**Small spur gear for motor drives**

**Who it is for**
- Builders of small routers, feeders, robots and indexers. They buy gears from stock and fit them to their own motor shafts.
- They want a gear that goes on in a minute and comes off again when the machine changes.

**Must fit**
- Shaft: 6 mm, h6. Most have one flat 0.5 mm deep, some are plain round, none has a keyway.
- Mates: steel gears and racks, module 1, 20° pressure angle.
- Fixed shaft centres: 54 mm with a 72-tooth gear, 36 mm with a second gear of this same kind.

**Targets**
- Torque: 1.5 N m running and 2 N m at starts on a shaft with a flat, 1 N m on a round one, in both directions, with frequent starts.
- Speed: up to 1,200 rpm.
- Backlash: 0.05 to 0.25 mm between two of these gears at 36 mm centres.
- Length along the shaft: 20 mm at most.
- Mass: under 150 g.
- Once fitted as supplied, nothing stands more than 0.5 mm out of the surface around it.
- Fitted and removed with one hand tool, anywhere along the shaft.
- Arrives as one item, with no loose pieces.
- Buyers can open the bore to 12 mm with ordinary workshop tools and still fix the gear the same way.

**Environment**
- Indoors, dry, some dust. The user greases the teeth and guards the mesh.
- No rust after a year in its bag.

**Volume and cost**
- 5,000 a year, in batches, alongside other tooth counts.
- A cheap catalogue part. Price decides most sales.

**Our shop**
- A small transmission-parts maker with milling, grinding, gear cutting, broaching, turning and drilling. Outside suppliers offer moulding, sintering, casting, forging, heat treatment, plating and standard hardware.

# The design

### What the shaft centres and torque fix

The fixed centres set the tooth count. At module 1, 54 mm centres need 2 × 54 = 108 teeth in the pair, so a 72-tooth mate leaves 36. Two 36-tooth gears then run at 36 mm, as asked. The pitch diameter is 36 mm and the tip diameter 38 mm.

Running torque is 1.5 N m. Starts and reversals add to it, so I size for 2 N m:

- Tangential tooth force: 2,000 / 18 = 111 N.
- Radial force: 111 × tan 20° = 40 N.
- Pitch-line speed at 1,200 rpm: 2π × 0.018 × 20 = 2.3 m/s, which accurately cut, unground teeth can serve with grease.

The harder problem is passing 2 N m through a 6 mm shaft, where the lever is only 3 mm.

### Holding on to a 6 mm shaft

| Fixing | For | Against |
|---|---|---|
| Press fit | No extra piece | Cannot be moved or removed with one hand tool |
| Key | Positive drive | These shafts have no keyway |
| Slit clamping hub | Centres well, does not mark the shaft | Needs a slit, a screw-head pocket and a cross thread; drives by friction only |
| Radial set screw | One tapped hole, one bought screw; uses the flat | Marks the shaft and pushes the gear to one side |

The set screw wins on price and on using the flat. I choose M5, tightened to 3 N m. With a torque factor of 0.2, it presses with 3 / (0.2 × 0.005) = 3,000 N.

- **On a flat:** a flat 0.5 mm deep on a 6 mm shaft is 3.3 mm wide. To slip, the shaft must tip against the edge of the contact, 1.66 mm off centre: 3,000 × 0.00166 = 5.0 N m.
- **On a round shaft:** friction acts at the point and at the opposite wall. At 0.12 this gives 2 × 0.12 × 3,000 × 0.003 = 2.2 N m.

A flat point suits the flat. A cup point would grip a round shaft better, but it raises a burr that can jam in a close bore.

### Where the screw goes, and the hub that follows

A 5 mm hole through the toothed part would destroy teeth spaced 3.14 mm apart. The screw therefore sits in the hub, which is 8 mm long, with its axis 4 mm from each end. The hole's countersink is 5.8 mm across. Adding the 0.5 mm fillet at the hub's foot and the 0.7 mm chamfer at its end gives 7.0 mm, so 1 mm is spare. An M6 hole would leave only 1 mm of metal between its side and the hub's end face.

Re-boring decides the hub's diameter. With a 12 mm bore, a 20 mm hub leaves a 4 mm wall, less than one screw diameter of thread. A 25 mm hub would work and save about 13 g. I take 30 mm because the metal is already in the bar and cutting it away takes time. It leaves a 12 mm wall now and 9 mm after re-boring. It also lies 1.75 mm below the tooth roots (16.75 against 15 mm radius), so the cutter can run out over it.

A separate pressed-on hub would save some turning, but it adds a piece and a joint that has to carry the torque. Gear and hub stay in one piece.

The screw is 12 mm long, equal to the wall. On a round shaft its end is level with the crown of the hub, and on a flat it sits 0.5 mm under. A 16 mm screw would stand 3.5 mm out even on a flat.

### Teeth that run soft

Face width is 10 mm. Root bending is mild: 111 / (10 × 1 × 0.38) = 29 MPa nominal, with 0.38 as the tooth form factor. Flank pressure matters more. For two equal steel gears at the running torque (83 N) it is 190 × 2.5 × √(2 × 83 / (36 × 10)) ≈ 320 MPa. Soft carbon steel flanks last at up to roughly 380 MPa. Starts at 2 N m bring 373 MPa, before shock or uneven contact, so flank life isn't shown. It must be worked out with both, and may call for a wider face or a harder steel that can still be bored. A 6 mm face would bring about 415 MPa even at the running torque. A 10 mm face and an 8 mm hub make 18 mm overall.

Each tooth is 0.07 mm thinner than standard at the pitch circle, so an equal pair has 0.14 mm of backlash. The tooth ends carry a 0.6 mm chamfer. It stays above the pitch circle, 1 mm below the tips, so the full 10 mm still bears there.

### Steel and process at 5,000 a year

- **Moulded acetal** is light and quiet, but its thread would creep under 3,000 N and the screw would loosen.
- **Sintered steel** forms the teeth without cutting, but each tooth count needs its own die, and the cross hole must still be drilled and tapped.
- **Hardened steel** would resist wear, but buyers could not re-bore it with ordinary tools.
- **Normalised C45 from bar** machines well and carries the load at the tooth roots. One module 1 hob cuts every tooth count in the range.

| Piece | Material | Process | What it asks of the shape |
|---|---|---|---|
| Gear, 1 off | C45 steel | Turned from bar, cross-drilled and tapped in a jig, faced and reamed, hobbed, tumbled, oiled | Hub long enough to grip, hub below the roots, rounded roots, stock reamer size |
| Set screw, 1 off | Alloy steel, blackened | Bought, ISO 4026 M5 × 12 | Standard thread and length |

The order of work matters:

1. Turn the hub and tip circle and drill a pilot bore in one chucking.
2. Drill and tap the cross hole. Its axis is 4 mm from the toothed shoulder, so any tool that reaches the hub must be under 8 mm across. A 6.5 mm drill with a 118° point cuts the countersink and passes the shoulder by 0.75 mm.
3. Grip the hub, face the other side and ream to 6 H7. Reaming after tapping removes the burr that the tap leaves.
4. Hob the teeth on an arbor through the finished bore, so they run true to it.

The finish is oil. An 8 µm plating would close the bore by 16 µm, more than its 12 µm tolerance.

### From bag to shaft

Chips are blown out of both holes. The screw is started from outside and left standing 4.5 mm out of the hub, with its point 4.5 mm clear of the bore. The gear is then oiled and bagged. The bore has 1 mm countersinks at both ends to lead the shaft in. The user lines the screw up with the flat and turns a 2.5 mm hexagon key 6.25 turns (5 mm at 0.8 mm pitch), with thread locker on the screw.

### Check against the brief

| Target | Verdict |
|---|---|
| 6 mm h6 shaft; module 1, 20° mates | Met: 6 H7 bore, standard tooth form |
| 54 and 36 mm centres | Met with 36 teeth |
| 1.5 N m running and 2 N m at starts, on a flat | Grip met by calculation: 5.0 N m before slip; flank life still to be worked out |
| 1 N m on a round shaft | Met by calculation: 2.2 N m, if the screw gets its 3 N m |
| Both directions, frequent starts | To be tested for loosening |
| 1,200 rpm | To be tested for noise and wear |
| Backlash 0.05 to 0.25 mm | Met at nominal size: 0.14 mm; tolerances on tooth thickness and run-out must be set to hold it |
| Length up to 20 mm | Met: 18 mm |
| Under 150 g | Met: 118 g |
| Nothing over 0.5 mm proud when fitted | Met at the screw's nominal length: below the hub on a flat; on a round shaft the screw's end stands 0.2 mm above the lowest part of the hole's edge. Missed with the longest screw ISO 4026 allows, 0.35 mm over: about 0.57 mm. The hub must grow to 31 mm |
| One hand tool, anywhere along the shaft | Met on a flat: a 2.5 mm key. A round shaft gets dented, so removal is to be tested; if it jams, the bore needs a relief under the screw |
| One item, no loose pieces | Met: the screw travels in its thread |
| Bore can be opened to 12 mm | Met: soft steel, 9 mm wall; the buyer needs an 8 mm long screw |
| No rust after a year in the bag | To be tested |
| Cheap | Not costed; the price per gear in batches must be worked out before release |

These weak spots remain:

- The soft flanks will wear out long before the roots break, so the teeth need regular grease.
- One screw carries everything, and its tightness depends on the user. The bag must state the 3 N m.
- The screw pushes the gear off centre by half the shaft clearance, up to 0.010 mm.
- Until it is tightened, the screw reaches 0.5 mm beyond the tooth tips, so it can strike a mate wider than 10 mm or a close guard if the gear is turned before then. It should be packed only 1.5 mm out of the hub, which clears the mate's tips and the bore.

design.py (build123d, millimetres) builds the pieces and their assembly, and ends with product, the parts list, where each made piece names the folder of its shop programs. Its other words: bodies: what moves as one, the first standing still; joints: a tree, each at 0 in the pose drawn; stops: copies that meet at the end of a range; order: each copy with the way it comes from, and how far; show: about six seconds of the product at work; comes_out: pulls right out; part_of: the larger machine; yearly: how many are made in a year; spec: the ratings, loads, sizes and flows of such a product.

FILE: design.py
"""Stepped spur gear with hub and set screw: module 1, 36 teeth, 6 mm bore."""
from math import acos, cos, degrees, hypot, pi, radians, sin, sqrt, tan

from build123d import *


# Teeth: ISO 53 basic rack, for any module 1 gear or rack
MODULE = 1
TEETH = 36
PRESSURE_ANGLE = 20
BACKLASH = 0.07  # taken off each tooth's thickness
ROOT_LAND = 0.2  # between the two fillets of a gap
FACE_WIDTH = 10
TIP_CHAMFER = 0.6
PITCH_R = MODULE * TEETH / 2
TIP_R = PITCH_R + MODULE
ROOT_R = PITCH_R - 1.25 * MODULE
ALPHA = radians(PRESSURE_ANGLE)
BASE_R = PITCH_R * cos(ALPHA)
FORM_R = hypot(BASE_R, PITCH_R * sin(ALPHA) - MODULE / sin(ALPHA))  # where the involute begins

# Hub and bore
LENGTH = 18
HUB_D = 30
HUB_CHAMFER = 0.7
HUB_FILLET = 0.5
BORE_D = 6  # ISO 286 H7, for a 6 h6 shaft
BORE_CHAMFER = 1
SHAFT_FLAT = 0.5  # depth of the flat on the user's shaft

# Set screw: ISO 4026, in an ISO 261 M5 x 0.8 hole
SCREW_D = 5
SCREW_PITCH = 0.8
SCREW_LENGTH = 12  # flush with the hub on a round shaft, just under it on a flat
SCREW_CHAMFER = 0.6
POINT_D = 3.5  # flat point
POINT_CHAMFER = (SCREW_D - POINT_D) / 2
SOCKET_AF = 2.5
SOCKET_DEPTH = 3
COUNTERSINK_D = 5.8  # clears the thread all round on the curved hub
COUNTERSINK_ANGLE = 118  # a twist drill's point, slim enough to pass the teeth
SCREW_PROUD = 4.5  # backed out, as delivered
SCREW_Z = (FACE_WIDTH + LENGTH) / 2
SCREW_X = HUB_D / 2 + SCREW_PROUD
POINT_X = SCREW_X - SCREW_LENGTH
BREAKOUT_X = sqrt(BORE_D**2 - SCREW_D**2) / 2  # where the sides of the thread meet the bore
TURN_TIGHT = 360 * (POINT_X - BORE_D / 2 + SHAFT_FLAT) / SCREW_PITCH  # on the shaft's flat
TURN_FREE = 360 * (POINT_X - HUB_D / 2) / SCREW_PITCH  # off its thread
TURN_STOP = 360 * (POINT_X + POINT_CHAMFER + BREAKOUT_X) / SCREW_PITCH  # on the far wall of the empty bore

MATERIAL = "steel C45"
WORKING_TORQUE = 2  # N m, on a shaft with a flat
SEATING_TORQUE = 3  # N m, on the screw; the user fits it with thread locker


def polar(radius, angle):
    return Vector(radius * cos(angle), radius * sin(angle))


def flank_point(radius):
    """Point on the +y involute flank of the tooth that lies along +x."""
    pressure = acos(BASE_R / radius)
    half_tooth = (pi * MODULE / 2 - BACKLASH) / (2 * PITCH_R)
    return polar(radius, half_tooth + (tan(ALPHA) - ALPHA) - (tan(pressure) - pressure))


def tooth_gap():
    """Section of the gap between the first two teeth, open past the tip circle."""
    middle = pi / TEETH
    radii = (FORM_R, (FORM_R + PITCH_R) / 2, PITCH_R, (PITCH_R + TIP_R) / 2, TIP_R, TIP_R + MODULE / 4)
    with BuildSketch() as gap:
        with BuildLine():
            flank = Spline([flank_point(radius) for radius in radii])
            root_end = polar(ROOT_R, middle - ROOT_LAND / 2 / ROOT_R)
            TangentArc(flank @ 0, root_end, tangent=-(flank % 0))
            mirror(about=Plane.XZ.rotated((0, 0, degrees(middle))))
            RadiusArc(root_end, polar(ROOT_R, middle + ROOT_LAND / 2 / ROOT_R), -ROOT_R)
            Line(*vertices().sort_by_distance((0, 0, 0))[-2:])
        make_face()
    return gap.sketch


def make_gear():
    gap = tooth_gap()
    with BuildPart() as gear:
        # Turned blank
        with BuildSketch(Plane.XZ) as section:
            Polygon((BORE_D / 2, 0), (TIP_R, 0), (TIP_R, FACE_WIDTH), (HUB_D / 2, FACE_WIDTH),
                    (HUB_D / 2, LENGTH), (BORE_D / 2, LENGTH), align=None)
            fillet(section.vertices().group_by(Axis.X)[1].sort_by(Axis.Y)[0], HUB_FILLET)
            chamfer(section.vertices().group_by(Axis.Y)[-1].sort_by(Axis.X)[-1], HUB_CHAMFER)
            chamfer(section.vertices().group_by(Axis.X)[-1], TIP_CHAMFER)
            chamfer(section.vertices().group_by(Axis.X)[0], BORE_CHAMFER)
        revolve(axis=Axis.Z)
        # Teeth
        with BuildSketch():
            with PolarLocations(0, TEETH):
                add(gap)
        extrude(amount=FACE_WIDTH, mode=Mode.SUBTRACT)
        # Tapped hole, through one wall of the hub
        with Locations(Plane((HUB_D / 2, 0, SCREW_Z), z_dir=(1, 0, 0))):
            CounterSinkHole(SCREW_D / 2, COUNTERSINK_D / 2, depth=HUB_D / 2, counter_sink_angle=COUNTERSINK_ANGLE)
    return gear.part


def make_set_screw():
    with BuildPart() as screw:
        with BuildSketch():
            Circle(SCREW_D / 2)
        extrude(amount=-SCREW_LENGTH)
        chamfer(screw.edges().sort_by(Axis.Z)[-1], SCREW_CHAMFER)
        chamfer(screw.edges().sort_by(Axis.Z)[0], POINT_CHAMFER)
        with BuildSketch():
            RegularPolygon(SOCKET_AF / 2, 6, major_radius=False)
        extrude(amount=-SOCKET_DEPTH, mode=Mode.SUBTRACT)
    return screw.part


if __name__ == "__main__":
    assembly = Compound(children=[
        Location((0, 0, 0)) * make_gear(),  # Gear-1
        Location((SCREW_X, 0, SCREW_Z), (0, 90, 0)) * make_set_screw(),  # Set screw-1
    ])

product = {
    "name": "Stepped spur gear with hub, module 1, 36 teeth, 6 mm bore",
    "yearly": 5000,
    "part_of": "motor gear drive",
    "pieces": {
        "Gear": {"folder": "gear", "material": MATERIAL, "finish": "steel"},
        "Set screw": {"bought": f"ISO4026 M{SCREW_D}x{SCREW_LENGTH}", "finish": "blackened steel"},
    },
    "bodies": {"gear": ["Gear-1"], "screw": ["Set screw-1"]},
    "joints": [
        {"name": "tighten", "type": "screw", "on": "gear", "moves": "screw",
         "at": [HUB_D / 2, 0, SCREW_Z], "axis": [-1, 0, 0], "pitch": SCREW_PITCH,
         "range": [TURN_FREE, TURN_STOP], "comes_out": True},
    ],
    "stops": [{"joint": "tighten", "at": TURN_STOP, "between": ["Set screw-1", "Gear-1"]}],  # a shaft stops it sooner
    "order": [{"put": ["Gear-1"]}, {"put": ["Set screw-1"], "from": [1, 0, 0], "travel": SCREW_LENGTH}],
    "show": [
        {"move": {"tighten": TURN_TIGHT}, "seconds": 3.5},  # locks on the flat of the user's shaft
        {"move": {"tighten": 0}, "seconds": 2.5},  # frees the bore again
    ],
    "spec": {
        "size": [None, 2 * TIP_R, LENGTH],
        "grams": 118,
        "mates": [["Gear-1", f"gear module {MODULE}"], ["Gear-1", f"bore {BORE_D} H7"]],
        "loads": [{"on": "Gear-1", "newtons": round(1000 * WORKING_TORQUE / PITCH_R),
                   "way": [0, 1, 0], "at": [PITCH_R, 0, FACE_WIDTH / 2]},
                  {"joint": "tighten", "newton_metres": SEATING_TORQUE}],
    },
}
